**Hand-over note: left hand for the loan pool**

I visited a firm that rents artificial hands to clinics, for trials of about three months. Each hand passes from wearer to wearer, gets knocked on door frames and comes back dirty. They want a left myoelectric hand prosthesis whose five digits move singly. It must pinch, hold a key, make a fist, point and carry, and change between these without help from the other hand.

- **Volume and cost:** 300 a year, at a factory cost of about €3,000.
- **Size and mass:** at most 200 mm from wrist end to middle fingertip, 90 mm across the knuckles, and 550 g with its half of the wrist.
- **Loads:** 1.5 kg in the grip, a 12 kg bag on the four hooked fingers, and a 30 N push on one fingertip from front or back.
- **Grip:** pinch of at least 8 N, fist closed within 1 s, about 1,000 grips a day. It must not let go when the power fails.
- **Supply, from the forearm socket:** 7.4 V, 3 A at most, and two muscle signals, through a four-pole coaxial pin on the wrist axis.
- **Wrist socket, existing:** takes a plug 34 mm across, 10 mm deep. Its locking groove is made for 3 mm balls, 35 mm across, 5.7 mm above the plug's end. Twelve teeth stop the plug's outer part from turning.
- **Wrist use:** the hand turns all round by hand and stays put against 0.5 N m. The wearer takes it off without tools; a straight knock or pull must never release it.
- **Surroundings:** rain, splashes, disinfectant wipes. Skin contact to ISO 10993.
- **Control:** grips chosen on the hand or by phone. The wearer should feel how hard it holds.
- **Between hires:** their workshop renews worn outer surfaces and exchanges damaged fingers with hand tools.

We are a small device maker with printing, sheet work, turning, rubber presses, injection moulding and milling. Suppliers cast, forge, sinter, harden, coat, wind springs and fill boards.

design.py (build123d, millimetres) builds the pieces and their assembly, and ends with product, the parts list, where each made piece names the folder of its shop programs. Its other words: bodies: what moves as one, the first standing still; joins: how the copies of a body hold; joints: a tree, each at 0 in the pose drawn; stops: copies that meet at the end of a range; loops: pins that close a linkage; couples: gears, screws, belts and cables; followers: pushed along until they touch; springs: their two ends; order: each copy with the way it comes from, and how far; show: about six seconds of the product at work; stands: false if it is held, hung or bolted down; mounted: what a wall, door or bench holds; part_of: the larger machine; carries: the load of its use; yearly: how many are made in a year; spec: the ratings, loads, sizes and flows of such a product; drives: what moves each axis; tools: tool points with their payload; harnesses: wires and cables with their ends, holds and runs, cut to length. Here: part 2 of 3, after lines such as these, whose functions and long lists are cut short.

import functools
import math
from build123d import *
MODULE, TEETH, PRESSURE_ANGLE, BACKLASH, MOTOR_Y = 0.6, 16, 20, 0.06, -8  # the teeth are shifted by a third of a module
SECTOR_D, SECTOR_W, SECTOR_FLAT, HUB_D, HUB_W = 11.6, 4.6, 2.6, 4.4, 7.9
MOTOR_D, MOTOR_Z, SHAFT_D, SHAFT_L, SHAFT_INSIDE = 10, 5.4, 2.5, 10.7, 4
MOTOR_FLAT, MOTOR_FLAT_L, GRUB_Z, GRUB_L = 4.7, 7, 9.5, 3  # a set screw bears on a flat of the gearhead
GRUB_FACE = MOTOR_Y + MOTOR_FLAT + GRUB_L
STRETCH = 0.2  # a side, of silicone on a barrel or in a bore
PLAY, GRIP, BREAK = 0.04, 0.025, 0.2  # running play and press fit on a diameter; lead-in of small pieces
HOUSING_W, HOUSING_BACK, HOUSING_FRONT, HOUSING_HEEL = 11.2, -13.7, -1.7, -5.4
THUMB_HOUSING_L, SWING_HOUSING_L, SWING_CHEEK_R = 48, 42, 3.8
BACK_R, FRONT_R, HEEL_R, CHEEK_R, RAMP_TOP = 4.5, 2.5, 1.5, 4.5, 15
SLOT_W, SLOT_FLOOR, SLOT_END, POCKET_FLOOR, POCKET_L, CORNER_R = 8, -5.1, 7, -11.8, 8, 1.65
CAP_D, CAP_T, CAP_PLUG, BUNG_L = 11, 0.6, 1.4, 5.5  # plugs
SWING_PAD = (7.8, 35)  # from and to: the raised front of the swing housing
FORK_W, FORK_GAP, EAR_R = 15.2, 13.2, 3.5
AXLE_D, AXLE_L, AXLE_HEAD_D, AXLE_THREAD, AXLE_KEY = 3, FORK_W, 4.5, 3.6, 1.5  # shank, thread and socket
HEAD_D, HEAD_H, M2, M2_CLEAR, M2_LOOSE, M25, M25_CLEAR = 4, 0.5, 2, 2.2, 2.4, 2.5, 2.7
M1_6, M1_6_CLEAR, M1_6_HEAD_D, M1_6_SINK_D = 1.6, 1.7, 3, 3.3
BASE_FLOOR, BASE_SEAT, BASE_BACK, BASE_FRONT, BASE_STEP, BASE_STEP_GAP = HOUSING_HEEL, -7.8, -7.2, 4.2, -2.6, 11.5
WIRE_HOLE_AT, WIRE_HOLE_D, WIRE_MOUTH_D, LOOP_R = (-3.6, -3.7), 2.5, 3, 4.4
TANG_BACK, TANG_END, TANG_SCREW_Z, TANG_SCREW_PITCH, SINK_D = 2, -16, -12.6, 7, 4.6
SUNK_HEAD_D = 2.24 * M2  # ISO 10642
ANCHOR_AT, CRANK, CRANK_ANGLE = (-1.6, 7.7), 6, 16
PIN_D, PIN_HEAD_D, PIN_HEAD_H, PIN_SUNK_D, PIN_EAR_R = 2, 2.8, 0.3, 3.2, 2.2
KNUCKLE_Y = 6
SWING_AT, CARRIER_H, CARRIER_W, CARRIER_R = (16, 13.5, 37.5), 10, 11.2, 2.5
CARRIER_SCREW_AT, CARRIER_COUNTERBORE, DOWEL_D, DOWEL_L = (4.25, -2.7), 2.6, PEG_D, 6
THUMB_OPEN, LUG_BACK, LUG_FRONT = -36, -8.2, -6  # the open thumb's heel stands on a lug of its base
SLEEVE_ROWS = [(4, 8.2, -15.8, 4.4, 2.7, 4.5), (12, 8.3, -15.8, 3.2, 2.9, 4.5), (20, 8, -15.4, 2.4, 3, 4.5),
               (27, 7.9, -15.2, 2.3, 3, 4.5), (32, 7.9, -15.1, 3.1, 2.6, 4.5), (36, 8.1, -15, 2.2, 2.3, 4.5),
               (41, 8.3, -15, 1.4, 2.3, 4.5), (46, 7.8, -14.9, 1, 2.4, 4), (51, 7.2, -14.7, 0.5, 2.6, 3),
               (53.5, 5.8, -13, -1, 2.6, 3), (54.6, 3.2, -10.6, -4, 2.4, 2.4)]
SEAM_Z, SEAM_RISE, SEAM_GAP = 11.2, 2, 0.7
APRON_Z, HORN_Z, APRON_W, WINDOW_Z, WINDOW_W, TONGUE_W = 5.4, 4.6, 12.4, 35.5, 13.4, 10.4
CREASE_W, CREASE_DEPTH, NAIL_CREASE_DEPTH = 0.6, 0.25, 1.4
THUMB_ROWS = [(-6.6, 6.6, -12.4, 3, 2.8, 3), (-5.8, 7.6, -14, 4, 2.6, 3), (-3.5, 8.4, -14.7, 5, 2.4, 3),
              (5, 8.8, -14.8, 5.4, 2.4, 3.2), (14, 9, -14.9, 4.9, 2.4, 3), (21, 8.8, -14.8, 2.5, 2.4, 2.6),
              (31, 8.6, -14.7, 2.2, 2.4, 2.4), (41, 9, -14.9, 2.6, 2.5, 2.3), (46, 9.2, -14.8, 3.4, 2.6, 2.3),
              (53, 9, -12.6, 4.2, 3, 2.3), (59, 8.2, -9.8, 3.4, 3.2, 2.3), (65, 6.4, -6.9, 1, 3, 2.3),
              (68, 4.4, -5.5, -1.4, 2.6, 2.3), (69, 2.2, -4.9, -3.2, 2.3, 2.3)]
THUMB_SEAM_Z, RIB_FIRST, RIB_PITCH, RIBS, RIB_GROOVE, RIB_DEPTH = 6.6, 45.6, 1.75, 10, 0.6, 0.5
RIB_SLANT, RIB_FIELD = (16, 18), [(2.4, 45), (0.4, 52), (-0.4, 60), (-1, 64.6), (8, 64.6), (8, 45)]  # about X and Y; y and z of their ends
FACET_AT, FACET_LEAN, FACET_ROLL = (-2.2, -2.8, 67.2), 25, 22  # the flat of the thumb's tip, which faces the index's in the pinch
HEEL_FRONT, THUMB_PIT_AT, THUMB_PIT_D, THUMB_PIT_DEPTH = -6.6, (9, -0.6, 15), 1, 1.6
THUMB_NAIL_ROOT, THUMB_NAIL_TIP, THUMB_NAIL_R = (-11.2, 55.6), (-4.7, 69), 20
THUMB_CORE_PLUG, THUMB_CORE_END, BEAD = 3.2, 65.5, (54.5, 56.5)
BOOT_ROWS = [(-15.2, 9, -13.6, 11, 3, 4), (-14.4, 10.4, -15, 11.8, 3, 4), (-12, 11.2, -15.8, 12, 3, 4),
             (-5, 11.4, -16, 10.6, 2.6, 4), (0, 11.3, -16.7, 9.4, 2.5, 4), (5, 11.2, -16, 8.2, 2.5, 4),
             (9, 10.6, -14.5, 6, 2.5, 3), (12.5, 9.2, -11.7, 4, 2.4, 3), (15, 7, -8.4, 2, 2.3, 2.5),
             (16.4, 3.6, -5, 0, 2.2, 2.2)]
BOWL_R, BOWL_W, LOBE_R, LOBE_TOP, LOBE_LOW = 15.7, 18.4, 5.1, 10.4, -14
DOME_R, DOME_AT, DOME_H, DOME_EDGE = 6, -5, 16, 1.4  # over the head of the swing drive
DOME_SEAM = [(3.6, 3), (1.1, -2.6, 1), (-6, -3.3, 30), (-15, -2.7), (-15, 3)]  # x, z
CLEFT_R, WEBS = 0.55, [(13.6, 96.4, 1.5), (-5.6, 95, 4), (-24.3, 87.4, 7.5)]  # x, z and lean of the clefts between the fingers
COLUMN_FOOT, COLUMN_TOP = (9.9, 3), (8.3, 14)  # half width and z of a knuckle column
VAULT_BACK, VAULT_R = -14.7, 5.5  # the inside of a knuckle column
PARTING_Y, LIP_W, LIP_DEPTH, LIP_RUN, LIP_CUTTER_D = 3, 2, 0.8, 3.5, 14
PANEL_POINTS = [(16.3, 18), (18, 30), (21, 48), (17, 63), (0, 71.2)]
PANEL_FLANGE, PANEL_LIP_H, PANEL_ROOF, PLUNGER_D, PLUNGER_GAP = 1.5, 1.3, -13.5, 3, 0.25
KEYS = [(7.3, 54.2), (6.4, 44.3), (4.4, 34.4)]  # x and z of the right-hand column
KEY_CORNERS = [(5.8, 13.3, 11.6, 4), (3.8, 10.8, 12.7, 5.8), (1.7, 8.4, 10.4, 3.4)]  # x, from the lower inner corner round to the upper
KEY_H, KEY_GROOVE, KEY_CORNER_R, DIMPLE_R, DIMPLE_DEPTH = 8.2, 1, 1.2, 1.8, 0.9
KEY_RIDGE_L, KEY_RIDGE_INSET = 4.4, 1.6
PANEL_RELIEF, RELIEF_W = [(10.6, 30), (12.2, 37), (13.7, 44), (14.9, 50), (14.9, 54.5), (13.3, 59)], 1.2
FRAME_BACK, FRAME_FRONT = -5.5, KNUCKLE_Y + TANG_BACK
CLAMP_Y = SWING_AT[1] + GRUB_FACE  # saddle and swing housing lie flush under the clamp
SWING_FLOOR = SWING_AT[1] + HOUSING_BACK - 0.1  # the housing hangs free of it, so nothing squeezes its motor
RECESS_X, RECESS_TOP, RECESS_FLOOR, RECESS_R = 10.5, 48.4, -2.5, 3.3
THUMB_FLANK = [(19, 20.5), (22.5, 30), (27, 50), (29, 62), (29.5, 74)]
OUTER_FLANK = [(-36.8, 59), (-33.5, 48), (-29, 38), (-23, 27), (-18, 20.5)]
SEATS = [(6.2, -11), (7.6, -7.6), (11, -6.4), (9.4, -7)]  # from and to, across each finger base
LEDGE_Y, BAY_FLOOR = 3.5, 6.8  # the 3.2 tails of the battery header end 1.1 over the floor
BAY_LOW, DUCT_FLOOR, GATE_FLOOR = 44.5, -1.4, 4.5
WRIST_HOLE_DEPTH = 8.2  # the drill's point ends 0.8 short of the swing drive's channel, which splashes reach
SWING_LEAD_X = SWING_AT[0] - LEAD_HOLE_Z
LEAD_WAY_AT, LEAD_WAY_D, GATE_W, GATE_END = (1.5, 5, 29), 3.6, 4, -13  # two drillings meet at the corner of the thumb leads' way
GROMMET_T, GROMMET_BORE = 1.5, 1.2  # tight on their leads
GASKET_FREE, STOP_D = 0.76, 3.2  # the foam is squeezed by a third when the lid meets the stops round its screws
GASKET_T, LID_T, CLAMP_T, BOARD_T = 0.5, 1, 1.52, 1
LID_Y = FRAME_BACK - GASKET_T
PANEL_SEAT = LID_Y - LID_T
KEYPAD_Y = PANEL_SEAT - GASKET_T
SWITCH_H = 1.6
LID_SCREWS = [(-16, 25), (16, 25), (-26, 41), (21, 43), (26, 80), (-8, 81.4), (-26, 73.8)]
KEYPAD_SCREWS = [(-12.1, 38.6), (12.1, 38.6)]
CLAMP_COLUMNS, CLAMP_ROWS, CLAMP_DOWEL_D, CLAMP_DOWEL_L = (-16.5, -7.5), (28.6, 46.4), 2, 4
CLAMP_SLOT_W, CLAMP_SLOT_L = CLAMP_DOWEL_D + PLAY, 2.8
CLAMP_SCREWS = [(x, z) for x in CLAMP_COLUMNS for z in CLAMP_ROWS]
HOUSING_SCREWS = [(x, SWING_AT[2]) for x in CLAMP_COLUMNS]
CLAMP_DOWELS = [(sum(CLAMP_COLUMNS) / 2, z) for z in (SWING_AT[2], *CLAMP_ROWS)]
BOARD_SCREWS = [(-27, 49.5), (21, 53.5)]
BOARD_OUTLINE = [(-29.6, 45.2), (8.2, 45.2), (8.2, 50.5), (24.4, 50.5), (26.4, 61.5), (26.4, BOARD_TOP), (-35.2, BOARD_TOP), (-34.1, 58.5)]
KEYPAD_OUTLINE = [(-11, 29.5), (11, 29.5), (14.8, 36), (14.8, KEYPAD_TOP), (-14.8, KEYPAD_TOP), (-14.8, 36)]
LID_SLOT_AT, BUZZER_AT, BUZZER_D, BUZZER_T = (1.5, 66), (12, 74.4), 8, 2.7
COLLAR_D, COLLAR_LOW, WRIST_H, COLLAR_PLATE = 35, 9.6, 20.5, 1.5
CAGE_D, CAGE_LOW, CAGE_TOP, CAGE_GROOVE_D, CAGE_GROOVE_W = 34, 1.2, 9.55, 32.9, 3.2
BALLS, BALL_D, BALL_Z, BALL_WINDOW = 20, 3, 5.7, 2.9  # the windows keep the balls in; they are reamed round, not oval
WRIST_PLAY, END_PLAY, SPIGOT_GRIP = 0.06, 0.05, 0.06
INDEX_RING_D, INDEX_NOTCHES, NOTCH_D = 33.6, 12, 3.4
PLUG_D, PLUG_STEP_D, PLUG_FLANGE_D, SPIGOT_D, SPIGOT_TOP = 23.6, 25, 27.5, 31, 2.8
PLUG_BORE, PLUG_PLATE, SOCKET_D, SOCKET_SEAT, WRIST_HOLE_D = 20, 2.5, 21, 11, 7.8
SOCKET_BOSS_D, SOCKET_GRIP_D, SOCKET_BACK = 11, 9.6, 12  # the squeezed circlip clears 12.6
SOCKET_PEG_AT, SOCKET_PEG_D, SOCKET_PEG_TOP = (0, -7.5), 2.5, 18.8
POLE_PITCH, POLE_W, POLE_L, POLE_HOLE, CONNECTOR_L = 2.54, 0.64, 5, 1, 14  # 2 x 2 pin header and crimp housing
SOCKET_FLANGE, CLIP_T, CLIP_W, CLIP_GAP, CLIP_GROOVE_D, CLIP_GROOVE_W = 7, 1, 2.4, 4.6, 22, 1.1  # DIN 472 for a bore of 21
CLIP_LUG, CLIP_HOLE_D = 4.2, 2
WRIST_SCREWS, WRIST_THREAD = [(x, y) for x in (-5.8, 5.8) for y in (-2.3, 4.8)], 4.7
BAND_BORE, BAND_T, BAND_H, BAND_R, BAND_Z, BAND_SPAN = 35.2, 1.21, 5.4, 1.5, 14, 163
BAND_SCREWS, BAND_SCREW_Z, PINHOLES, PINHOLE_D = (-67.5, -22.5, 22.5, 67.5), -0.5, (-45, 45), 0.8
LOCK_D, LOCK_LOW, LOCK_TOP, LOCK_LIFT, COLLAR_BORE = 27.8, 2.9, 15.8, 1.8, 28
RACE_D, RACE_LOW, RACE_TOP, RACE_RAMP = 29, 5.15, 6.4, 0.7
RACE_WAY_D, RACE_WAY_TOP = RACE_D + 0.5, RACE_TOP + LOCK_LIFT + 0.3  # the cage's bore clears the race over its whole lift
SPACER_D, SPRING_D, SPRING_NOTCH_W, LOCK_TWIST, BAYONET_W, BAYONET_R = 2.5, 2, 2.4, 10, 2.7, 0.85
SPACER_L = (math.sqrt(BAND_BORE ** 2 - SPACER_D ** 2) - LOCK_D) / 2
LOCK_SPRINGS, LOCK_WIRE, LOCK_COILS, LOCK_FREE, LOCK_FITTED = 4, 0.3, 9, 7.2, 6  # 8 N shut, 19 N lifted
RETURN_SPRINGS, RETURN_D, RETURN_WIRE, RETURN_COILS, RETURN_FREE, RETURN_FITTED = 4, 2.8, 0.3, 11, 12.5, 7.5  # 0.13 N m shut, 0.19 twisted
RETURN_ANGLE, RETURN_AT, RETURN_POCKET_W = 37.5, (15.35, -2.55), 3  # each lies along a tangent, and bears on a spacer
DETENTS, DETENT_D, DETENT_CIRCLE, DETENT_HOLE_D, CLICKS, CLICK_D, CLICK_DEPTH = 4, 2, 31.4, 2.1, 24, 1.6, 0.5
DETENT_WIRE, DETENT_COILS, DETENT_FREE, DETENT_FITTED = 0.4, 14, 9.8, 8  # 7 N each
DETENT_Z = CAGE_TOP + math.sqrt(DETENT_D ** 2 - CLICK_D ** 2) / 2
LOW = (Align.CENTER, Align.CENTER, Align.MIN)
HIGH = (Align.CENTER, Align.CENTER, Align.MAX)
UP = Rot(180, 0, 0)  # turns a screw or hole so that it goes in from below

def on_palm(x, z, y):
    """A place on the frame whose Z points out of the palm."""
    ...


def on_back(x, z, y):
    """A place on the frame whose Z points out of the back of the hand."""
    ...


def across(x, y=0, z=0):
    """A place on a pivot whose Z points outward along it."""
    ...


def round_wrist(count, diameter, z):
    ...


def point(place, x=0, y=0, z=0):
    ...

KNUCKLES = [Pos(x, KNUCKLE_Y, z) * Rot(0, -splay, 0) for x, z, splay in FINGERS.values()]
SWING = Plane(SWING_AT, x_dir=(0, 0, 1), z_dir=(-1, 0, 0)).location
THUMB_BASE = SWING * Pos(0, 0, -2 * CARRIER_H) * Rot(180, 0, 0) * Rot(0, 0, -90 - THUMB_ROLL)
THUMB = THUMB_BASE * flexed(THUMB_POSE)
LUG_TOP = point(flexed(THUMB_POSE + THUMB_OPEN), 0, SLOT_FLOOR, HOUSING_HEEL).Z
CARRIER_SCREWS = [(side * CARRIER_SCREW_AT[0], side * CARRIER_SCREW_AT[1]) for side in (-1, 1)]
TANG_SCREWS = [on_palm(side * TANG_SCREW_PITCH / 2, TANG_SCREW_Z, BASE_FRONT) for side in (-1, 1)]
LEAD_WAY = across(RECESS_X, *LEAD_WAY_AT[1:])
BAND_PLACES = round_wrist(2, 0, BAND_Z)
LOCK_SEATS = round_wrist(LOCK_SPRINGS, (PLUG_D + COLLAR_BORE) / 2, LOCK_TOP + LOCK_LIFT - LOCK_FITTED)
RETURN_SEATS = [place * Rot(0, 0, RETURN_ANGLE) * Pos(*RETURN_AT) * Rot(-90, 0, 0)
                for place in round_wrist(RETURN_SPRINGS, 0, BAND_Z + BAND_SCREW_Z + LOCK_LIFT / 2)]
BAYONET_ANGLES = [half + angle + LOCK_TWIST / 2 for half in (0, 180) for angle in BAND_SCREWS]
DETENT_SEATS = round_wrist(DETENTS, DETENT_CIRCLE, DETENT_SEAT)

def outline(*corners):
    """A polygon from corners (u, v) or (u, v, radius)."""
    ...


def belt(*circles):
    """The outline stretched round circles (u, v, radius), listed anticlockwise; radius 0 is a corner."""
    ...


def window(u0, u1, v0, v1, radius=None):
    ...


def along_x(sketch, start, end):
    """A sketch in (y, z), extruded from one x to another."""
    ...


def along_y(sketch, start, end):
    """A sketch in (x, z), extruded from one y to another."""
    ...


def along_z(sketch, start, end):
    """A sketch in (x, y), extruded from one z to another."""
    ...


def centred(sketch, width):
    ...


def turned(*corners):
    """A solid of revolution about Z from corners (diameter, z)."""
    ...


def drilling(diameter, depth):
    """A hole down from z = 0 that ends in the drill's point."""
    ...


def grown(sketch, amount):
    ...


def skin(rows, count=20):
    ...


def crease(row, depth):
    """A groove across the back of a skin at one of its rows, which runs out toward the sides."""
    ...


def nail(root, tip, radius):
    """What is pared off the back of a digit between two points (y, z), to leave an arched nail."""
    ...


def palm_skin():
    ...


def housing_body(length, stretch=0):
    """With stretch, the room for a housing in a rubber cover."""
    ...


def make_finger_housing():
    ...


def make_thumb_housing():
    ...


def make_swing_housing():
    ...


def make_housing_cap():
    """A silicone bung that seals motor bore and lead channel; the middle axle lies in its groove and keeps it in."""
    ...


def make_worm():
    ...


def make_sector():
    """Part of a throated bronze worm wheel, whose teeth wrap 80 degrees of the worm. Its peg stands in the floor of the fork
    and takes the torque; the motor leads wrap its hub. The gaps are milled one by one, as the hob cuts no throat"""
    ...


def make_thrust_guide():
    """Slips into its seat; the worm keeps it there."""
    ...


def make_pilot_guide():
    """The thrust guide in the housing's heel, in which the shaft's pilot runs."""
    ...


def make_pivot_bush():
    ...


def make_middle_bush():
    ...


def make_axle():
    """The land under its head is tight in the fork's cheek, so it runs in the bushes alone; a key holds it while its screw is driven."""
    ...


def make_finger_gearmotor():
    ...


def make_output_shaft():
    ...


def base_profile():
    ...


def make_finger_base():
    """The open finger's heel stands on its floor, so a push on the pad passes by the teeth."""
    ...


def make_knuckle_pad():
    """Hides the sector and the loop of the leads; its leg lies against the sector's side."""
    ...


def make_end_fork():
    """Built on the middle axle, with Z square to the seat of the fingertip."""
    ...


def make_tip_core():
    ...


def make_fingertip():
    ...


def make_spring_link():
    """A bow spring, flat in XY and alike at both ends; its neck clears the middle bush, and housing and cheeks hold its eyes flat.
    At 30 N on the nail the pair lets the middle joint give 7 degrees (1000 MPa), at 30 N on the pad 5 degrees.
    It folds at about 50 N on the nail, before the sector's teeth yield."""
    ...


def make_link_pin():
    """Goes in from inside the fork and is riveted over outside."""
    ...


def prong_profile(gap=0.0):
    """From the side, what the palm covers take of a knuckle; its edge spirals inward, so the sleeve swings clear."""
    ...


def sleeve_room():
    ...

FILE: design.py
def make_finger_sleeve():
    with BuildPart() as sleeve:
        add(skin(SLEEVE_ROWS, 26))
        add(centred(outline((-20, 0), (8, 0), (8, HORN_Z), (2.8, HORN_Z), (-0.6, SEAM_Z - 1), (-20, SEAM_Z - 1)), 20), mode=Mode.SUBTRACT)
        add(centred(window(0, 8, 0, APRON_Z), SLOT_W + 2 * BREAK), mode=Mode.SUBTRACT)
        add(crease(SLEEVE_ROWS[-3], CREASE_DEPTH), mode=Mode.SUBTRACT)
        add(centred(prong_profile(SEAM_GAP) & window(-20, -2.2, 0, 20), 20), mode=Mode.SUBTRACT)
        add(centred(outline((8, WINDOW_Z), (-6, WINDOW_Z), (-6, 52.6), (-12, 56.4), (8, 56.4)), WINDOW_W), mode=Mode.SUBTRACT)
        shoulder = outline((8, WINDOW_Z), (1, WINDOW_Z), (-3.5, 39.5), (-6, 43.2, 2), (-10, 44.2, 3), (-16, 48.5), (-16, 57), (8, 57))
        for side in (-1, 1):
            add(along_x(prong_profile(SEAM_GAP), side * APRON_W / 2, side * 10), mode=Mode.SUBTRACT)
            add(along_x(shoulder, side * TONGUE_W / 2, side * 10), mode=Mode.SUBTRACT)
        add(sleeve_room(), mode=Mode.SUBTRACT)
    return sleeve.part


# ---------------------------------------------------------------- thumb
def carrier_fork(*back):
    """Platform and thumb base stand back to back, on a dowel that lies between the pegs of their sectors.
    back: the corners (y, z) of the profile behind the ear."""
    half = CARRIER_W / 2
    with BuildPart() as fork:
        add(centred(belt((half, -CARRIER_H, 0), (half, BASE_FLOOR, 0), (0, 0, EAR_R), *[(*corner, 0) for corner in back]), FORK_W))
        add(along_z(window(-FORK_W / 2, FORK_W / 2, -half, half, CARRIER_R), -CARRIER_H, 5), mode=Mode.INTERSECT)
        add(centred(window(-10, 10, BASE_FLOOR, 10), FORK_GAP), mode=Mode.SUBTRACT)
        with Locations(across(FORK_W / 2)):
            Hole(AXLE_D / 2)
        with Locations((0, 0, BASE_FLOOR)):
            CounterSinkHole(DOWEL_D / 2, DOWEL_D / 2 + BREAK, counter_sink_angle=118)
    return fork.part


def thumb_base_screws():
    return [point(THUMB_BASE.inverse() * SWING, x, y, -CARRIER_H) for x, y in CARRIER_SCREWS]


def make_thumb_platform():
    with BuildPart() as platform:
        add(carrier_fork((-CARRIER_W / 2, BASE_FLOOR), (-CARRIER_W / 2, -CARRIER_H)))
        with Locations(*[(x, y, BASE_FLOOR) for x, y in CARRIER_SCREWS]):
            CounterBoreHole(M2_CLEAR / 2, HEAD_D / 2, CARRIER_COUNTERBORE)
    return platform.part


def lug_plan():
    """The foot of the thumb's stop, with the corners that the cutter leaves at its root."""
    half, root = SECTOR_W / 2, -CARRIER_W / 2
    with BuildSketch() as plan:
        add(window(-half - CORNER_R, half + CORNER_R, LUG_BACK, root))
        for side in (-1, 1):
            add(window(side * half, side * FORK_W, 2 * LUG_BACK, root, CORNER_R), mode=Mode.SUBTRACT)
    return plan.sketch


def make_thumb_base():
    with BuildPart() as base:
        add(carrier_fork((LUG_BACK, LUG_TOP), (LUG_BACK, -CARRIER_H)))
        add(along_z(lug_plan(), -CARRIER_H, BASE_FLOOR))
        add(centred(window(LUG_BACK, LUG_FRONT, BASE_FLOOR, LUG_TOP), SECTOR_W))
        with Locations(*thumb_base_screws()):
            Hole(M2 / 2)
    return base.part


def thumb_blade():
    """It ends under the facet of the tip, and the cover's bead closes round its waist."""
    with BuildPart() as blade:
        loft([Plane.XY.offset(THUMB_HOUSING_L) * window(-5, 5, MOTOR_Y - 5, MOTOR_Y + 5.6, 3.5),
              Plane.XY.offset(THUMB_CORE_END) * window(-2.8, 2.8, -4.9, MOTOR_Y + 5.6, 1.1)])
        add(along_z(window(-8, 8, -16, 0) - window(-3.3, 3.3, -8.3, -0.5, 1.5), *BEAD), mode=Mode.SUBTRACT)
    return blade.part


def make_thumb_core():
    plug, low = MOTOR_D - 0.2, THUMB_HOUSING_L - THUMB_CORE_PLUG
    with BuildPart() as core:
        add(thumb_blade())
        with Locations((0, MOTOR_Y)):
            add(turned((0, low), (plug - 1, low), (plug, low + 0.5), (plug, THUMB_HOUSING_L), (0, THUMB_HOUSING_L)))
    return core.part


@functools.cache
def thumb_skin():
    return skin(THUMB_ROWS, 36)


def thumb_room():
    with BuildPart() as room:
        add(housing_body(THUMB_HOUSING_L, STRETCH))
        add(thumb_blade())
    return room.part


def thumb_grooves():
    """Slanted grooves across the pad, which leave its ribs."""
    with BuildPart() as grooves:
        with Locations(*[Pos(0, 0, RIB_FIRST + rib * RIB_PITCH) * Rot(*RIB_SLANT, 0) for rib in range(RIBS)]):
            Box(24, 24, RIB_GROOVE)
        add(centred(outline(*RIB_FIELD), 18), mode=Mode.INTERSECT)
        add(skin([(z, half - RIB_DEPTH, back, front - RIB_DEPTH, *full) for z, half, back, front, *full in THUMB_ROWS[7:-1]]),
            mode=Mode.SUBTRACT)
    return grooves.part


def make_thumb_cover():
    with BuildPart() as cover:
        add(thumb_skin())
        split(bisect_by=Plane.XY.offset(THUMB_SEAM_Z))
        add(thumb_grooves(), mode=Mode.SUBTRACT)
        add(nail(THUMB_NAIL_ROOT, THUMB_NAIL_TIP, THUMB_NAIL_R), mode=Mode.SUBTRACT)
        with Locations(Pos(FACET_AT) * Rot(-FACET_LEAN, -FACET_ROLL, 0)):
            Box(24, 24, 5, align=LOW, mode=Mode.SUBTRACT)
        add(thumb_room(), mode=Mode.SUBTRACT)
        with Locations(*[across(side * THUMB_PIT_AT[0], *THUMB_PIT_AT[1:]) for side in (-1, 1)]):
            Hole(THUMB_PIT_D / 2, THUMB_PIT_DEPTH)
    return cover.part


def make_thumb_heel():
    """The cuff over the worm's end, which slides into the boot as the thumb opens."""
    with BuildPart() as heel:
        add(thumb_skin())
        add(centred(outline((-20, -10), (HEEL_FRONT, -10), (HEEL_FRONT, THUMB_SEAM_Z - 0.2, 1), (-20, THUMB_SEAM_Z - 0.2)), 24), mode=Mode.INTERSECT)
        add(housing_body(THUMB_HOUSING_L), mode=Mode.SUBTRACT)
    return heel.part


def boot_lobes():
    """In the platform's frame: a lobe over its upper cheek, and behind a seam a dome that turns round the head of the swing drive."""
    plan = belt((-LOBE_R - 2, -8, 0), (LOBE_R + 2, -8, 0), (0, 0, LOBE_R))
    low, top, seam = DOME_AT - DOME_H / 2, DOME_AT + DOME_H / 2, outline(*DOME_SEAM)
    with BuildPart() as lobes:
        add(along_x(plan, LOBE_LOW, LOBE_TOP))
        fillet(lobes.faces().sort_by(Axis.X)[0].edges().sort_by(Axis.Z)[1:], 3.4)
        fillet(lobes.faces().sort_by(Axis.X)[-1].edges().sort_by(Axis.Z)[1:], 2.4)
        add(along_y(grown(seam, CREASE_W) - seam, 0, 10) - centred(grown(plan, -CREASE_DEPTH), 40), mode=Mode.SUBTRACT)
        with BuildSketch(Plane.XZ):
            with BuildLine():
                ThreePointArc((low, EAR_R), (DOME_AT, DOME_R), (top, CHEEK_R))
                Polyline((top, CHEEK_R), (top, 0), (low, 0), (low, EAR_R))
            make_face()
        revolve(axis=Axis.X)
        edge = outline((0, DOME_EDGE), (LOBE_LOW + 4, DOME_EDGE, 7), (LOBE_LOW - 0.5, -3.6), (LOBE_LOW - 0.5, 10), (0, 10))
        add(along_y(edge, -10, 10), mode=Mode.SUBTRACT)
    return lobes.part


def boot_platform_room():
    """In the platform's frame: room for the platform, the swing housing and the thumb's leads."""
    half, cheek, inner = CARRIER_W / 2, FORK_W / 2, SWING_CHEEK_R + 0.3
    with BuildPart() as room:
        add(along_z(window(-cheek, cheek, -half, half, CARRIER_R), -CARRIER_H, BASE_FLOOR))
        add(centred(belt((-half, BASE_FLOOR, 0), (half, BASE_FLOOR, 0), (0, 0, EAR_R)), FORK_W))
        add(centred(outline((-20, BASE_FLOOR), (inner, BASE_FLOOR), (inner, DOME_EDGE - 0.7), (inner + 0.7, DOME_EDGE), (20, DOME_EDGE),
                            (20, 10), (-20, 10)), FORK_GAP - 1))
        add(along_x(outline((-9, -16), (2.5, -16), (2.5, 0), (0, 8), (-12, 8), (-12, -4), (-9, -6)), -12, -cheek))
    return room.part


def boot_axle_room():
    """The way of the swing axle through the boot."""
    return THUMB_BASE.inverse() * SWING * centred(disc(AXLE_HEAD_D + 2 * BREAK), 90)


def boot_room():
    half = BOWL_W / 2
    with BuildPart() as room:
        revolve(outline((-half, 0), (half, 0), (half, BOWL_R, 8), (-half, BOWL_R, 8)), Axis.X)
        add(centred(outline((-20, -5), (-5, -5), (5, -6.6), (12, -7.8), (12, 20), (-20, 20)), 30), mode=Mode.INTERSECT)
        add(along_z(window(-FORK_W / 2, FORK_W / 2, -CARRIER_W / 2 - 3, CARRIER_W / 2, CARRIER_R), -CARRIER_H, 0))
        add(THUMB_BASE.inverse() * SWING * boot_platform_room())
    return room.part


def make_thumb_boot():
    """Built in the thumb base's frame: Z points away from the palm, Y up."""
    with BuildPart() as boot:
        add(skin(BOOT_ROWS, 24))
        add(THUMB_BASE.inverse() * SWING * boot_lobes())
        split(bisect_by=Plane(THUMB_BASE.inverse() * SWING * across(LOBE_TOP)), keep=Keep.BOTTOM)
        rim = outline((14, -7.6), (8.6, -5.8, 2), (5.6, 3.6, 10), (-8.4, 17.5), (14, 17.5))
        add(centred(rim, 30), mode=Mode.SUBTRACT)
        add(boot_room(), mode=Mode.SUBTRACT)
        add(boot_axle_room(), mode=Mode.SUBTRACT)
    return boot.part


# ---------------------------------------------------------------- palm
def frame_outline():
    """From the palm: the two flanks, and a tilted seat for each finger base."""
    seats = [point(knuckle, x, 0, BASE_SEAT) for knuckle, ends in zip(KNUCKLES, SEATS) for x in ends]
    steps = [(seat.X, seat.Z, 2.5 if k in (1, 4, 6) else 0) for k, seat in enumerate(seats)]
    return outline(*THUMB_FLANK, *[step if step[2] else step[:2] for step in steps], *OUTER_FLANK)


def recess_outline():
    return window(RECESS_X, 50, 10, RECESS_TOP, RECESS_R)


def bay_outline():
    tops = [(23, 77, 2), (23, 83.4, 1.7), (11, 83.4, 1), (8, 86.2, 2), (-3, 86, 2), (-5, 78.8, 2), (-11, 78.8, 2), (-13, 81.4, 2),
            (-19.4, 80.8, 1.7), (-23.4, 70.2, 2), (-29.4, 70.2, 2), (-31, 74.2, 2), (-37.4, 73, 1.7)]
    return outline((-30, BAY_LOW, 2), (9, BAY_LOW, 2), (9, RECESS_TOP + 1.4, 2), (25, RECESS_TOP + 1.4, 2), (27, 62, 10), (27.4, 77, 2),
                   *tops, (-34.8, 59, 10))


def well_outline():
    """The deeper middle of the bay, which clears the parts under the controller."""
    return outline((-23.5, 49.2, 1.7), (-7, 49.2, 1), (-5, 46, 1.7), (7.5, 46, 1.7), (7.5, 51, 1), (18.4, 51, 1.7), (18.4, 57, 2),
                   (25, 57, 2), (25, 74, 2), (16, 79, 2), (4, 79, 2), (-21, 74, 2), (-24, 66, 2), (-34, 66, 2), (-31.5, 52.1, 2),
                   (-23.5, 52.1, 1))


def ducts():
    """Shallow ways behind the swing drive: one for the wrist's and the thumb's leads, one for the swing motor's."""
    return [window(-5, 7, 27, 48, 2), window(SWING_LEAD_X - 2, SWING_LEAD_X + 2, SWING_AT[2] - 2.5, 48, 1.9)]


def lip_ways():
    """The runs of the cutter that notches the frame's flanks for the covers' lips."""
    top = point(KNUCKLES[-1], SEATS[-1][1], 0, BASE_SEAT)
    ways = []
    for start, end in (THUMB_FLANK[2:4], THUMB_FLANK[3:5], ((top.X, top.Z), OUTER_FLANK[0]), OUTER_FLANK[2:4]):
        along = (Vector(end) - Vector(start)).normalized()
        middle = (Vector(start) + Vector(end)) / 2 + along.rotate(Axis.Z, -90) * (LIP_CUTTER_D / 2 - LIP_DEPTH)
        ways.append([tuple(middle + along * side * LIP_RUN / 2)[:2] for side in (-1, 1)])
    return ways


def lip_grooves(play=0.0):
    with BuildSketch() as grooves:
        for start, end in lip_ways():
            add(belt((*start, LIP_CUTTER_D / 2 - play), (*end, LIP_CUTTER_D / 2 - play)))
    return along_y(grooves.sketch, PARTING_Y - LIP_W + play, PARTING_Y + LIP_W - play)


def frame_threads():
    """Size, depth and mouths of the threads for wrist, lid, controller, swing clamp and finger bases."""
    return [(M25, WRIST_THREAD, [Pos(x, y, WRIST_H) * UP for x, y in WRIST_SCREWS]),
            (M2, 6.7, [on_back(x, z, LID_Y) for x, z in LID_SCREWS + KEYPAD_SCREWS]),
            (M2, 5.5, [on_back(x, z, LEDGE_Y) for x, z in BOARD_SCREWS]),
            (M2, 5.3, [on_palm(x, z, CLAMP_Y) for x, z in CLAMP_SCREWS]),
            (M2, 4.6, [knuckle * place * Pos(0, 0, TANG_BACK - BASE_FRONT) for knuckle in KNUCKLES for place in TANG_SCREWS])]


def frame_body():
    swing_low, swing_top = SWING_AT[2] - (HOUSING_W + PLAY) / 2, SWING_AT[2] + (HOUSING_W + PLAY) / 2
    corner = Vector(LEAD_WAY_AT)
    with BuildPart() as frame:
        add(along_y(frame_outline(), FRAME_BACK, FRAME_FRONT))
        # Palm side: the saddle and channel of the swing drive, and the thumb's recess
        add(along_y(clamp_outline(), FRAME_FRONT, CLAMP_Y))
        add(along_y(window(-50, 50, swing_low, swing_top), SWING_FLOOR, CLAMP_Y), mode=Mode.SUBTRACT)
        add(along_y(recess_outline(), RECESS_FLOOR, CLAMP_Y), mode=Mode.SUBTRACT)
        with Locations(*[on_palm(x, z, CLAMP_Y) for x, z in CLAMP_DOWELS[1:]]):
            Hole(CLAMP_DOWEL_D / 2, CLAMP_DOWEL_L)
        # Back: the controller's bay
        add(along_y(bay_outline(), FRAME_BACK, LEDGE_Y), mode=Mode.SUBTRACT)
        add(along_y(well_outline(), FRAME_BACK, BAY_FLOOR), mode=Mode.SUBTRACT)
        for duct in ducts():
            add(along_y(duct, FRAME_BACK, DUCT_FLOOR), mode=Mode.SUBTRACT)
        add(lip_grooves(), mode=Mode.SUBTRACT)
        with Locations(*[on_back(x, z, FRAME_BACK) for x, z in LID_SCREWS + KEYPAD_SCREWS]):
            Cylinder(STOP_D / 2, GASKET_T, align=LOW)
        with Locations(on_back(SWING_LEAD_X, SWING_AT[2], DUCT_FLOOR)):
            Hole(LEAD_WAY_D / 2, 2)
        with Locations(on_back(corner.X, corner.Z, DUCT_FLOOR)):
            add(drilling(LEAD_WAY_D, corner.Y + 1 - DUCT_FLOOR), mode=Mode.SUBTRACT)
        with Locations(LEAD_WAY):
            Hole(LEAD_WAY_D / 2, RECESS_X - corner.X)
        with Locations(Pos(0, 0, WRIST_H) * UP):
            add(drilling(WRIST_HOLE_D, WRIST_HOLE_DEPTH), mode=Mode.SUBTRACT)
        for d, depth, places in frame_threads():
            with Locations(*places):
                Cylinder(d / 2, depth, align=HIGH, mode=Mode.SUBTRACT)
    return frame.part


def make_palm_frame():
    """A gate under each finger is open to the lid, so a finger comes off with its plug on."""
    gate = window(WIRE_HOLE_AT[0] - GATE_W / 2, WIRE_HOLE_AT[0] + GATE_W / 2, GATE_END, 0, CORNER_R)
    with BuildPart() as frame:
        add(frame_body())
        with Locations(*KNUCKLES):
            add(along_y(gate, FRAME_BACK - KNUCKLE_Y, GATE_FLOOR - KNUCKLE_Y), mode=Mode.SUBTRACT)
    return frame.part


def lid_outline():
    return outline((-18.5, 22, 2), (19, 22, 2), (26.6, 50), (28.6, 62), (29, 85.4, 3), (12, 85.4), (10, 88.4, 1), (-3, 88.2, 1),
                   (-5, 84.8), (-20.6, 83.3, 1), (-22.8, 77.6), (-38.8, 74.6, 2), (-36.4, 59), (-33, 48), (-28.6, 38))


def lid_plate(thickness, cutout, hole):
    """Lid and gasket lie in their own XY plane, with Z toward the back of the hand."""
    with BuildPart() as plate:
        with BuildSketch():
            add(lid_outline())
            add(cutout, mode=Mode.SUBTRACT)
            with Locations(*LID_SCREWS, *KEYPAD_SCREWS):
                Circle(hole / 2, mode=Mode.SUBTRACT)
        extrude(amount=thickness)
    return plate.part


def lid_slot():
    """Lets the keypad's plug through."""
    return window(-3.5, 3.5, -3, 3, 2)


def make_lid():
    return lid_plate(LID_T, Pos(*LID_SLOT_AT) * lid_slot(), M2_LOOSE)


def make_lid_gasket():
    return lid_plate(GASKET_FREE, bay_outline(), STOP_D)


def drilled_plate(sketch, thickness, holes, diameter=M2_CLEAR):
    with BuildPart() as plate:
        extrude(sketch, thickness)
        with Locations(*holes):
            Hole(diameter / 2)
    return plate.part


def clamp_outline():
    return window(-19.5, -1, 25.4, 49.6, 3)


def make_swing_clamp():
    """Screwed and dowelled to the swing housing and to the saddle on both sides of it. The saddle's dowels stand in slots:
    they set the housing along its channel, and the channel alone sets it across."""
    with BuildPart() as clamp:
        add(drilled_plate(clamp_outline(), CLAMP_T, CLAMP_SCREWS + HOUSING_SCREWS, M2_LOOSE))
        with Locations(CLAMP_DOWELS[0]):
            Hole(CLAMP_DOWEL_D / 2)
        with BuildSketch(), Locations(*CLAMP_DOWELS[1:]):
            SlotOverall(CLAMP_SLOT_L, CLAMP_SLOT_W, rotation=90)
        extrude(amount=CLAMP_T, mode=Mode.SUBTRACT)
    return clamp.part


def make_controller():
    return drilled_plate(outline(*BOARD_OUTLINE), BOARD_T, BOARD_SCREWS)


def make_keypad():
    return drilled_plate(outline(*KEYPAD_OUTLINE), BOARD_T, KEYPAD_SCREWS)


def make_keypad_liner():
    return drilled_plate(outline(*KEYPAD_OUTLINE), GASKET_T, KEYPAD_SCREWS)


def grommet(shape, thickness, bore):
    """Threaded on before the plug is fitted, and bedded in silicone sealant, which also fills the gaps between the leads."""
    with BuildPart() as part:
        extrude(shape, thickness)
        Hole(bore / 2)
    return part.part


def disc(diameter):
    with BuildSketch() as sketch:
        Circle(diameter / 2)
    return sketch.sketch


def make_lead_grommet():
    return grommet(disc(LEAD_WAY_D), GROMMET_T, GROMMET_BORE)


def make_gate_grommet():
    y = KNUCKLE_Y + WIRE_HOLE_AT[1]
    return grommet(window(-GATE_W / 2, GATE_W / 2, FRAME_BACK - y, GATE_FLOOR - y), GROMMET_T, GROMMET_BORE)


def make_wrist_grommet():
    """Grips the wrist connector, and gives enough for it to find its pins."""
    with BuildPart() as part:
        extrude(disc(WRIST_HOLE_D), GROMMET_T)
        Box(2 * POLE_PITCH - STRETCH, 2 * POLE_PITCH - STRETCH, GROMMET_T, align=LOW, mode=Mode.SUBTRACT)
    return part.part


def make_lid_grommet():
    return grommet(grown(lid_slot(), PLAY), LID_T, GROMMET_BORE)


def make_vibration_motor():
    return turned((0, 0), (BUZZER_D, 0), (BUZZER_D, BUZZER_T), (0, BUZZER_T))


def knuckle_room():
    """In a digit's frame: what base, housing and links need inside the covers, which hug the base."""
    half, parting = WINDOW_W / 2, PARTING_Y - KNUCKLE_Y
    with BuildPart() as room:
        add(along_z(outline((-half, VAULT_BACK, VAULT_R), (half, VAULT_BACK, VAULT_R), (half, 0), (-half, 0)), BASE_SEAT, 20))
        add(along_y(window(-half, half, -4.9, 20, 1.2), -1, 12))
        add(centred(grown(base_profile(), 0.1), FORK_W + 0.1))
        add(centred(window(parting - 1, BASE_FRONT + 0.1, TANG_END - 0.2, BASE_SEAT), FORK_W + 0.1))
        for (y, z), diameter, height in (((0, 0), AXLE_HEAD_D, HEAD_H), (ANCHOR_AT, PIN_HEAD_D, PIN_HEAD_H)):
            with Locations((0, y, z)):
                Cylinder(diameter / 2 + 0.1, FORK_W + 2 * height, rotation=(0, 90, 0))
    return room.part

@functools.cache
def palm_shape():
    """The skin with its four knuckle columns, which taper into the sleeves."""
    with BuildSketch() as above:
        add(window(-21, 8.5, 0, 40))
        add(prong_profile(), mode=Mode.SUBTRACT)
    cleft = belt((0, CLEFT_R, CLEFT_R), (1.5, 30, 0), (-1.5, 30, 0))
    (foot, low), (top, high) = COLUMN_FOOT, COLUMN_TOP
    tapers = [along_y(outline((side * foot, low), (side * foot, high), (side * top, high)), -21, 8.5) for side in (-1, 1)]
    with BuildPart() as shape:
        add(palm_skin())
        for x, z, lean in WEBS:
            add(along_y(Pos(x, z) * Rot(0, 0, lean) * cleft, -25, 25), mode=Mode.SUBTRACT)
        for knuckle in KNUCKLES:
            add(knuckle * along_x(above.sketch, -12 if knuckle is KNUCKLES[-1] else -foot, foot), mode=Mode.SUBTRACT)
            add([knuckle * taper for taper in tapers], mode=Mode.SUBTRACT)
    return shape.part


def thumb_opening():
    return outline((13.4, 18), (50, 18), (50, RECESS_TOP), (RECESS_X + 0.2, RECESS_TOP, 3), (RECESS_X - 0.8, 35, 20), (RECESS_X, 25, 8))


@functools.cache
def palm_room():
    """All that the covers leave free inside."""
    with BuildPart() as room:
        add(along_y(grown(frame_outline(), 0.05), FRAME_BACK, FRAME_FRONT))
        add(lip_grooves(0.05), mode=Mode.SUBTRACT)
        add(along_y(grown(lid_outline(), 0.2), PANEL_SEAT, FRAME_BACK))
        with Locations(*[on_back(x, z, PANEL_SEAT) for x, z in LID_SCREWS]):
            Cylinder(HEAD_D / 2 + 0.3, 2 * HEAD_H + 0.2)
        add(along_y(grown(clamp_outline(), 0.2), FRAME_FRONT, CLAMP_Y + CLAMP_T + HEAD_H + 0.1))
        for front, end in ((GRUB_FACE, SWING_PAD[1] + CORNER_R), (HOUSING_FRONT, SWING_HOUSING_L + CAP_T + 0.2)):
            add(SWING * centred(window(HOUSING_BACK - 0.2, front + 0.1, 0, end), HOUSING_W + 0.4))
        add(along_y(thumb_opening(), RECESS_FLOOR, 25))
        with Locations(*KNUCKLES):
            add(knuckle_room())
    return room.part


def panel_outline(grow=0.0):
    right = [(x + grow, z) for x, z in PANEL_POINTS[:3]] + [(PANEL_POINTS[3][0] + 0.8 * grow, PANEL_POINTS[3][1] + 0.6 * grow)]
    with BuildSketch() as sketch:
        with BuildLine():
            arch = Spline(*right, (0, PANEL_POINTS[4][1] + grow), *[(-x, z) for x, z in reversed(right)])
            Line(arch @ 1, arch @ 0)
        make_face()
    return sketch.sketch


def panel_flange(grow):
    with BuildSketch() as flange:
        add(panel_outline(PANEL_FLANGE + grow))
        add(window(-40, 40, 29 - grow, 90), mode=Mode.INTERSECT)
    return along_y(flange.sketch, PANEL_SEAT - PANEL_FLANGE, PANEL_SEAT)


def make_back_cover():
    with BuildPart() as cover:
        add(palm_shape())
        split(bisect_by=Plane.XZ.offset(-PARTING_Y), keep=Keep.TOP)
        add(palm_room(), mode=Mode.SUBTRACT)
        add(along_y(panel_outline(0.05), -25, FRAME_BACK), mode=Mode.SUBTRACT)
        add(panel_flange(0.1), mode=Mode.SUBTRACT)
    return cover.part


def make_palm_cover():
    with BuildPart() as cover:
        add(palm_shape())
        split(bisect_by=Plane.XZ.offset(-PARTING_Y), keep=Keep.BOTTOM)
        add(palm_room(), mode=Mode.SUBTRACT)
    return cover.part


def key_places():
    return [(side * x, z) for x, z in KEYS for side in (-1, 1)]


def on_skin(x, z):
    """The point of the back of the hand that lies over x and z."""
    return palm_skin().find_intersection_points(Axis((x, -30, z), (0, 1, 0)))[0][0]


def skin_line(points, width, radius=None):
    """A round cord half sunk in the back of the hand: straight between rounded corners, or without a radius a smooth curve."""
    way = [on_skin(x, z) + Vector(0, BREAK, 0) for x, z in points]
    with BuildPart() as cord:
        with BuildLine() as path:
            FilletPolyline(*way, radius=radius) if radius else Spline(*way)
        with BuildSketch(Plane(path.wire() @ 0, z_dir=path.wire() % 0)):
            Circle(width / 2)
        sweep(path=path.wire())
    return cord.part


def panel_room():
    with BuildPart() as room:
        add(along_y(grown(outline(*KEYPAD_OUTLINE), 0.3), PANEL_ROOF, PANEL_SEAT))
        add(along_y(window(-4.5, 6, 50, 69.4, 2), PANEL_ROOF + 0.6, PANEL_SEAT))
        with Locations(*[on_back(x, z, PANEL_SEAT) for x, z in LID_SCREWS]):
            Cylinder(HEAD_D / 2 + 0.3, HEAD_H + 0.1, align=LOW)
        with Locations(*[on_palm(x, z, PANEL_ROOF) for x, z in key_places()]):
            Cylinder(PLUNGER_D / 2, KEYPAD_Y - BOARD_T - SWITCH_H - PLUNGER_GAP - PANEL_ROOF, align=LOW, mode=Mode.SUBTRACT)
    return room.part


def panel_lip():
    """Reaches past the lid's edge to the frame."""
    return along_y(panel_outline(-0.05) & window(-40, 40, WRIST_H, WRIST_H + PANEL_LIP_H), PANEL_SEAT, FRAME_BACK)


def make_panel():
    """A rubber keymat: six keys, each ridged, and grooved on three sides over a plunger.
    Its flange is bonded to the back cover and its lip to the frame, which seals the keypad in."""
    with BuildPart() as panel:
        add(along_y(panel_outline(-0.05), -25, PANEL_SEAT))
        add(palm_skin(), mode=Mode.INTERSECT)
        add(panel_flange(-0.1))
        add(panel_lip())
        for side in (-1, 1):
            add(skin_line([(side * x, z) for x, z in PANEL_RELIEF], RELIEF_W), mode=Mode.SUBTRACT)
            for (_, z), corners in zip(KEYS, KEY_CORNERS):
                edge = [(side * x, z + up * KEY_H / 2) for x, up in zip(corners, (-1, -1, 1, 1))]
                add(skin_line(edge, KEY_GROOVE, KEY_CORNER_R), mode=Mode.SUBTRACT)
                middle, slant = (corners[1] + corners[2]) / 2 - KEY_RIDGE_INSET, (corners[2] - corners[1]) / KEY_H
                add(skin_line([(side * (middle + slant * up), z + up) for up in (-KEY_RIDGE_L / 2, KEY_RIDGE_L / 2)], KEY_GROOVE))
        with Locations(*[on_skin(x, z) + Vector(0, DIMPLE_DEPTH - DIMPLE_R, 0) for x, z in key_places()]):
            Sphere(DIMPLE_R, mode=Mode.SUBTRACT)
        add(panel_room(), mode=Mode.SUBTRACT)
    return panel.part


# ---------------------------------------------------------------- wrist
def make_wrist_plug():
    """The hand's spindle: the index ring turns on its step and hangs on its flange, and the lock sleeve slides on it."""
    top, step, flange = WRIST_H - COLLAR_PLATE, PLUG_STEP_D - WRIST_PLAY, CAGE_LOW - END_PLAY
    spindle = PLUG_D - WRIST_PLAY
    with BuildPart() as plug:
        add(turned((SOCKET_D + 1, 0), (PLUG_FLANGE_D, 0), (PLUG_FLANGE_D, flange), (step, flange), (step, LOCK_LOW), (spindle, LOCK_LOW),
                   (spindle, top - 0.4), (spindle - 0.8, top), (WRIST_HOLE_D, top), (WRIST_HOLE_D, top - PLUG_PLATE),
                   (PLUG_BORE, top - PLUG_PLATE), (PLUG_BORE, SOCKET_SEAT), (SOCKET_D, SOCKET_SEAT), (SOCKET_D, SOCKET_FLANGE),
                   (CLIP_GROOVE_D, SOCKET_FLANGE), (CLIP_GROOVE_D, SOCKET_FLANGE - CLIP_GROOVE_W), (SOCKET_D, SOCKET_FLANGE - CLIP_GROOVE_W),
                   (SOCKET_D, 0.5)))
        with Locations(*WRIST_SCREWS, SOCKET_PEG_AT):
            Hole(M25_CLEAR / 2)
    return plug.part


def make_index_ring():
    """Pressed into the cage. The forearm socket's teeth enter its notches and keep both from turning."""
    spigot, top = SPIGOT_D + SPIGOT_GRIP, SPIGOT_TOP
    with BuildPart() as ring:
        add(turned((COLLAR_BORE, 0), (INDEX_RING_D - 0.6, 0), (INDEX_RING_D, 0.3), (INDEX_RING_D, CAGE_LOW), (spigot, CAGE_LOW),
                   (spigot, top - BREAK), (spigot - 2 * BREAK, top), (PLUG_STEP_D, top), (PLUG_STEP_D, CAGE_LOW), (COLLAR_BORE, CAGE_LOW)))
        with PolarLocations(INDEX_RING_D / 2 + 0.8, INDEX_NOTCHES):
            Hole(NOTCH_D / 2)
    return ring.part


def on_band(angles, diameter):
    return [Rot(0, 0, angle) * across(diameter / 2, 0, BAND_SCREW_Z) for angle in angles]


def band_screw_places(diameter):
    return [band * place for band in BAND_PLACES for place in on_band(BAND_SCREWS, diameter)]


def make_lock_sleeve():
    """Its race is a cylinder, so no load on the balls lifts it; the ramp below drives them out as it drops."""
    race = RACE_D - WRIST_PLAY
    with BuildPart() as sleeve:
        add(turned((PLUG_D + 0.6, LOCK_LOW), (LOCK_D, LOCK_LOW), (LOCK_D, RACE_LOW - RACE_RAMP), (race, RACE_LOW), (race, RACE_TOP),
                   (LOCK_D, RACE_TOP), (LOCK_D, LOCK_TOP), (PLUG_D, LOCK_TOP), (PLUG_D, LOCK_LOW + 0.3)))
        with Locations(*LOCK_SEATS):
            Box(LOCK_D - PLUG_D, SPRING_NOTCH_W, LOCK_FITTED, align=LOW, mode=Mode.SUBTRACT)
        with Locations(*band_screw_places(LOCK_D)):
            Hole(M1_6 / 2, 3)
    return sleeve.part


def bayonet():
    """A gate through the collar's wall on +X: its spacer runs along the foot of the L to the far wall, and only there can rise."""
    half = math.radians(LOCK_TWIST / 2)
    end = COLLAR_D / 2 * math.sin(half) + SPACER_D / 2
    roof_end = COLLAR_BORE / 2 * math.sin(half) - BAYONET_W / 2
    floor, roof = (BAND_Z + BAND_SCREW_Z + side * BAYONET_W / 2 for side in (-1, 1))
    corners = [(-end, roof), (-end, floor), (end, floor), (end, roof + LOCK_LIFT), (roof_end, roof + LOCK_LIFT)]
    return along_x(outline((roof_end, roof), *[(*corner, BAYONET_R) for corner in corners]), PLUG_D / 2, COLLAR_D)


def return_pocket():
    """In a return spring's frame. The cutter runs past the corners of the end wall, so the spring's seat is flat; the band shuts the pocket."""
    half = RETURN_POCKET_W / 2
    with BuildSketch() as pocket:
        add(window(-half, half, SPACER_D / 2, RETURN_FITTED - BAYONET_R, BAYONET_R))
        with Locations((0, RETURN_FITTED - BAYONET_R)):
            SlotCenterToCenter(RETURN_D - RETURN_WIRE, 2 * BAYONET_R)
    return centred(pocket.sketch, 2 * RETURN_POCKET_W)


def make_wrist_collar():
    under, ceiling = WRIST_H - COLLAR_PLATE, LOCK_TOP + LOCK_LIFT
    with BuildPart() as collar:
        add(turned((COLLAR_BORE + 0.4, COLLAR_LOW), (COLLAR_D - 0.6, COLLAR_LOW), (COLLAR_D, COLLAR_LOW + 0.3), (COLLAR_D, WRIST_H),
                   (WRIST_HOLE_D, WRIST_H), (WRIST_HOLE_D, under), (PLUG_D, under), (PLUG_D, ceiling), (COLLAR_BORE, ceiling),
                   (COLLAR_BORE, COLLAR_LOW + 0.2)))
        with Locations(*WRIST_SCREWS):
            Hole(M25_CLEAR / 2)
        with Locations(*[Rot(0, 0, angle) for angle in BAYONET_ANGLES]):
            add(bayonet(), mode=Mode.SUBTRACT)
        with Locations(*RETURN_SEATS):
            add(return_pocket(), mode=Mode.SUBTRACT)
        with Locations(*DETENT_SEATS):
            Hole(DETENT_HOLE_D / 2, DETENT_FITTED)
    return collar.part


def ball_places(diameter):
    return [place * Rot(0, 90, 0) for place in round_wrist(BALLS, diameter, BALL_Z)]


def make_ball_cage():
    low, top = BALL_Z - CAGE_GROOVE_W / 2, BALL_Z + CAGE_GROOVE_W / 2
    with BuildPart() as cage:
        add(turned((SPIGOT_D + 0.4, CAGE_LOW), (CAGE_D - 0.6, CAGE_LOW), (CAGE_D, CAGE_LOW + 0.3), (CAGE_D, CAGE_TOP), (RACE_D, CAGE_TOP),
                   (RACE_D, RACE_WAY_TOP), (RACE_WAY_D, RACE_WAY_TOP), (RACE_WAY_D, top), (CAGE_GROOVE_D, top), (CAGE_GROOVE_D, low),
                   (RACE_WAY_D, low), (RACE_WAY_D, LOCK_LOW), (SPIGOT_D, LOCK_LOW), (SPIGOT_D, CAGE_LOW + 0.2)))
        with Locations(*ball_places(CAGE_D)):
            Hole(BALL_WINDOW / 2, 1.5)
        with Locations(*round_wrist(CLICKS, DETENT_CIRCLE, CAGE_TOP)):
            Hole(CLICK_D / 2, CLICK_DEPTH)
    return cage.part


def make_wrist_band():
    """One half of the release ring, which turns and slides on the collar."""
    inner, outside = BAND_BORE / 2, BAND_BORE + 2 * BAND_T
    with BuildPart() as band:
        revolve(Rot(0, 0, -BAND_SPAN / 2) * (Plane.XZ * window(inner, inner + BAND_T, -BAND_H / 2, BAND_H / 2)), Axis.Z, BAND_SPAN)
        fillet(band.edges().filter_by(GeomType.LINE).filter_by(Plane.XY), BAND_R)
        with Locations(*on_band(BAND_SCREWS, outside)):
            CounterSinkHole(M1_6_CLEAR / 2, M1_6_SINK_D / 2, 2, 90)
        with Locations(*on_band(PINHOLES, outside)):
            Hole(PINHOLE_D / 2, 2)
    return band.part


def tube(outer, bore, length):
    return turned((bore, 0), (outer, 0), (outer, length), (bore, length))


def make_band_spacer():
    return tube(SPACER_D, M1_6_CLEAR, SPACER_L)


def make_lock_spring():
    return tube(SPRING_D, SPRING_D - 2 * LOCK_WIRE, LOCK_FITTED)


def make_return_spring():
    return tube(RETURN_D, RETURN_D - 2 * RETURN_WIRE, RETURN_FITTED)


def make_detent_spring():
    return tube(SPRING_D, SPRING_D - 2 * DETENT_WIRE, DETENT_FITTED)


def steel_ball(diameter):
    with BuildPart() as ball:
        Sphere(diameter / 2)
    return ball.part


def make_ball():
    return steel_ball(BALL_D)


def make_detent_ball():
    return steel_ball(DETENT_D)


def make_coaxial_socket():
    """Takes the four-pole coaxial pin of the quick-disconnect socket. It slips into the plug, clocked by its peg, and the pins on its back
    enter the wrist connector. With the circlip out it is drawn by the groove of its boss, and the wrist screws lie open."""
    flange, boss = SOCKET_D - 2 * WRIST_PLAY, SOCKET_BOSS_D
    with BuildPart() as socket:
        add(turned((7, 1), (boss, 1), (boss, 2), (SOCKET_GRIP_D, 2), (SOCKET_GRIP_D, 3.5), (boss, 3.5), (boss, SOCKET_FLANGE),
                   (flange, SOCKET_FLANGE), (flange, SOCKET_SEAT), (boss, SOCKET_SEAT), (boss, SOCKET_BACK), (0, SOCKET_BACK),
                   (0, SOCKET_SEAT), (3, SOCKET_SEAT), (3, 8), (5, 8), (5, 5), (7, 5)))
        add(Pos(*SOCKET_PEG_AT) * along_z(disc(SOCKET_PEG_D), SOCKET_SEAT, SOCKET_PEG_TOP))
        with Locations((0, 0, SOCKET_BACK)), GridLocations(POLE_PITCH, POLE_PITCH, 2, 2):
            Box(POLE_W, POLE_W, POLE_L, align=LOW)
    return socket.part


def make_wrist_connector():
    """Stays in the frame, its back potted in sealant; plug and collar come off over it."""
    with BuildPart() as connector:
        Box(2 * POLE_PITCH, 2 * POLE_PITCH, CONNECTOR_L, align=LOW)
        with Locations(UP), GridLocations(POLE_PITCH, POLE_PITCH, 2, 2):
            CounterSinkHole(POLE_HOLE / 2, POLE_HOLE, POLE_L + 1, 90)
    return connector.part


# ---------------------------------------------------------------- standard parts
def screw(d, length, head, key, key_depth):
    """head: its corners (diameter, z), from the shank up."""
    top = head[-1][1]
    with BuildPart() as part:
        add(turned((0, -length), (0.8 * d, -length), (d, 0.1 * d - length), *head, (0, top)))
        with BuildSketch(Plane.XY.offset(top)):
            RegularPolygon(key / 2, 6, major_radius=False)
        extrude(amount=-key_depth, mode=Mode.SUBTRACT)
    return part.part


def low_head_screw(length):
    return screw(M2, length, [(M2, 0), (HEAD_D, 0), (HEAD_D, HEAD_H - BREAK), (HEAD_D - 2 * BREAK, HEAD_H)], 1.3, 1)


def make_axle_screw():
    return low_head_screw(3)


def make_short_screw():
    return low_head_screw(4)


def make_long_screw():
    return low_head_screw(6)


def make_sunk_screw():
    return screw(M2, 5, [(M2, (M2 - SUNK_HEAD_D) / 2), (SUNK_HEAD_D, 0)], 1.3, 0.9)


def make_band_screw():
    return screw(M1_6, 6, [(M1_6, (M1_6 - M1_6_HEAD_D) / 2), (M1_6_HEAD_D, 0)], 0.9, 0.6)


def make_motor_screw():
    return screw(M2, GRUB_L, [(M2, 0)], 0.9, 1.2)


def make_carrier_screw():
    return screw(M2, 6, [(M2, 0), (3.8, 0), (3.8, 2)], 1.5, 1.1)


def make_wrist_screw():
    return screw(M25, 8, [(M25, 0), (4.5, 0), (4.5, 2.5)], 2, 1.4)


def make_circlip():
    outer, lug, thinning = CLIP_GROOVE_D / 2, (CLIP_LUG - BREAK) / 2, CLIP_W / 5
    lugs = [(side * (CLIP_GAP / 2 + lug), math.sqrt((outer - lug - BREAK) ** 2 - (CLIP_GAP / 2 + lug) ** 2)) for side in (-1, 1)]
    with BuildPart() as clip:
        with BuildSketch():
            Circle(outer)
            with Locations((0, thinning)):
                Circle(outer - CLIP_W + thinning, mode=Mode.SUBTRACT)
            Rectangle(CLIP_GAP + 2 * lug, outer, align=(Align.CENTER, Align.MIN), mode=Mode.SUBTRACT)
            with Locations(*lugs):
                Circle(lug)
                Circle(CLIP_HOLE_D / 2, mode=Mode.SUBTRACT)
        extrude(amount=CLIP_T)
    return clip.part


def dowel(diameter, length):
    with BuildPart() as pin:
        Cylinder(diameter / 2, length, align=LOW)
        chamfer(pin.edges().filter_by(GeomType.CIRCLE), diameter / 10)
    return pin.part


def make_dowel():
    return dowel(DOWEL_D, DOWEL_L)


def make_clamp_dowel():
    return dowel(CLAMP_DOWEL_D, CLAMP_DOWEL_L)


if __name__ == "__main__":
    finger_housing, cap = make_finger_housing(), make_housing_cap()
    finger_gearmotor, shaft = make_finger_gearmotor(), make_output_shaft()
    worm, sector, guide, bush, axle = make_worm(), make_sector(), make_thrust_guide(), make_pivot_bush(), make_axle()
    base, pad, fork, core, tip = make_finger_base(), make_knuckle_pad(), make_end_fork(), make_tip_core(), make_fingertip()
    link, pin, sleeve, band, ball = make_spring_link(), make_link_pin(), make_finger_sleeve(), make_wrist_band(), make_ball()
    short_screw, long_screw, sunk_screw = make_short_screw(), make_long_screw(), make_sunk_screw()
    carrier_screw, wrist_screw, gate_grommet = make_carrier_screw(), make_wrist_screw(), make_gate_grommet()
    band_screw, spacer, motor_screw, clamp_dowel = make_band_screw(), make_band_spacer(), make_motor_screw(), make_clamp_dowel()
    lock_spring, detent_spring, detent_ball = make_lock_spring(), make_detent_spring(), make_detent_ball()
    middle_bush, lead_grommet, pilot_guide, axle_screw = make_middle_bush(), make_lead_grommet(), make_pilot_guide(), make_axle_screw()
    return_spring = make_return_spring()
    sunk = Pos(0, 0, (SUNK_HEAD_D - SINK_D) / 2)
    assembly = Compound(children=[
        Pos() * make_ball_cage(),  # Ball cage-1
        *[place * ball for place in ball_places(RACE_D + BALL_D)],  # Ball
        Pos() * make_wrist_plug(),  # Wrist plug-1
        Pos() * make_index_ring(),  # Index ring-1
        Pos() * make_lock_sleeve(),  # Lock sleeve-1
        *[place * lock_spring for place in LOCK_SEATS],  # Lock spring
        *[place * detent_ball for place in round_wrist(DETENTS, DETENT_CIRCLE, DETENT_Z)],  # Detent ball
        *[place * detent_spring for place in DETENT_SEATS],  # Detent spring
        Pos() * make_wrist_collar(),  # Wrist collar-1
        *[place * return_spring for place in RETURN_SEATS],  # Return spring
        *[place * band for place in BAND_PLACES],  # Wrist band
        *[place * spacer for place in band_screw_places(LOCK_D)],  # Band spacer
        *[place * band_screw for place in band_screw_places(BAND_BORE + 2 * BAND_T + M1_6_HEAD_D - M1_6_SINK_D)],  # Band screw
        *[Pos(x, y, WRIST_H - COLLAR_PLATE - PLUG_PLATE) * UP * wrist_screw for x, y in WRIST_SCREWS],  # Wrist screw
        Pos() * make_coaxial_socket(),  # Coaxial socket-1
        Pos(0, 0, SOCKET_FLANGE - CLIP_T) * make_circlip(),  # Circlip-1
        Pos() * make_palm_frame(),  # Palm frame-1
        *[knuckle * base for knuckle in KNUCKLES],  # Finger base
        *[knuckle * place * sunk * sunk_screw for knuckle in KNUCKLES for place in TANG_SCREWS],  # Base screw
        *[knuckle * finger_housing for knuckle in KNUCKLES],  # Finger housing
        THUMB * make_thumb_housing(),  # Thumb housing-1
        SWING * make_swing_housing(),  # Swing housing-1
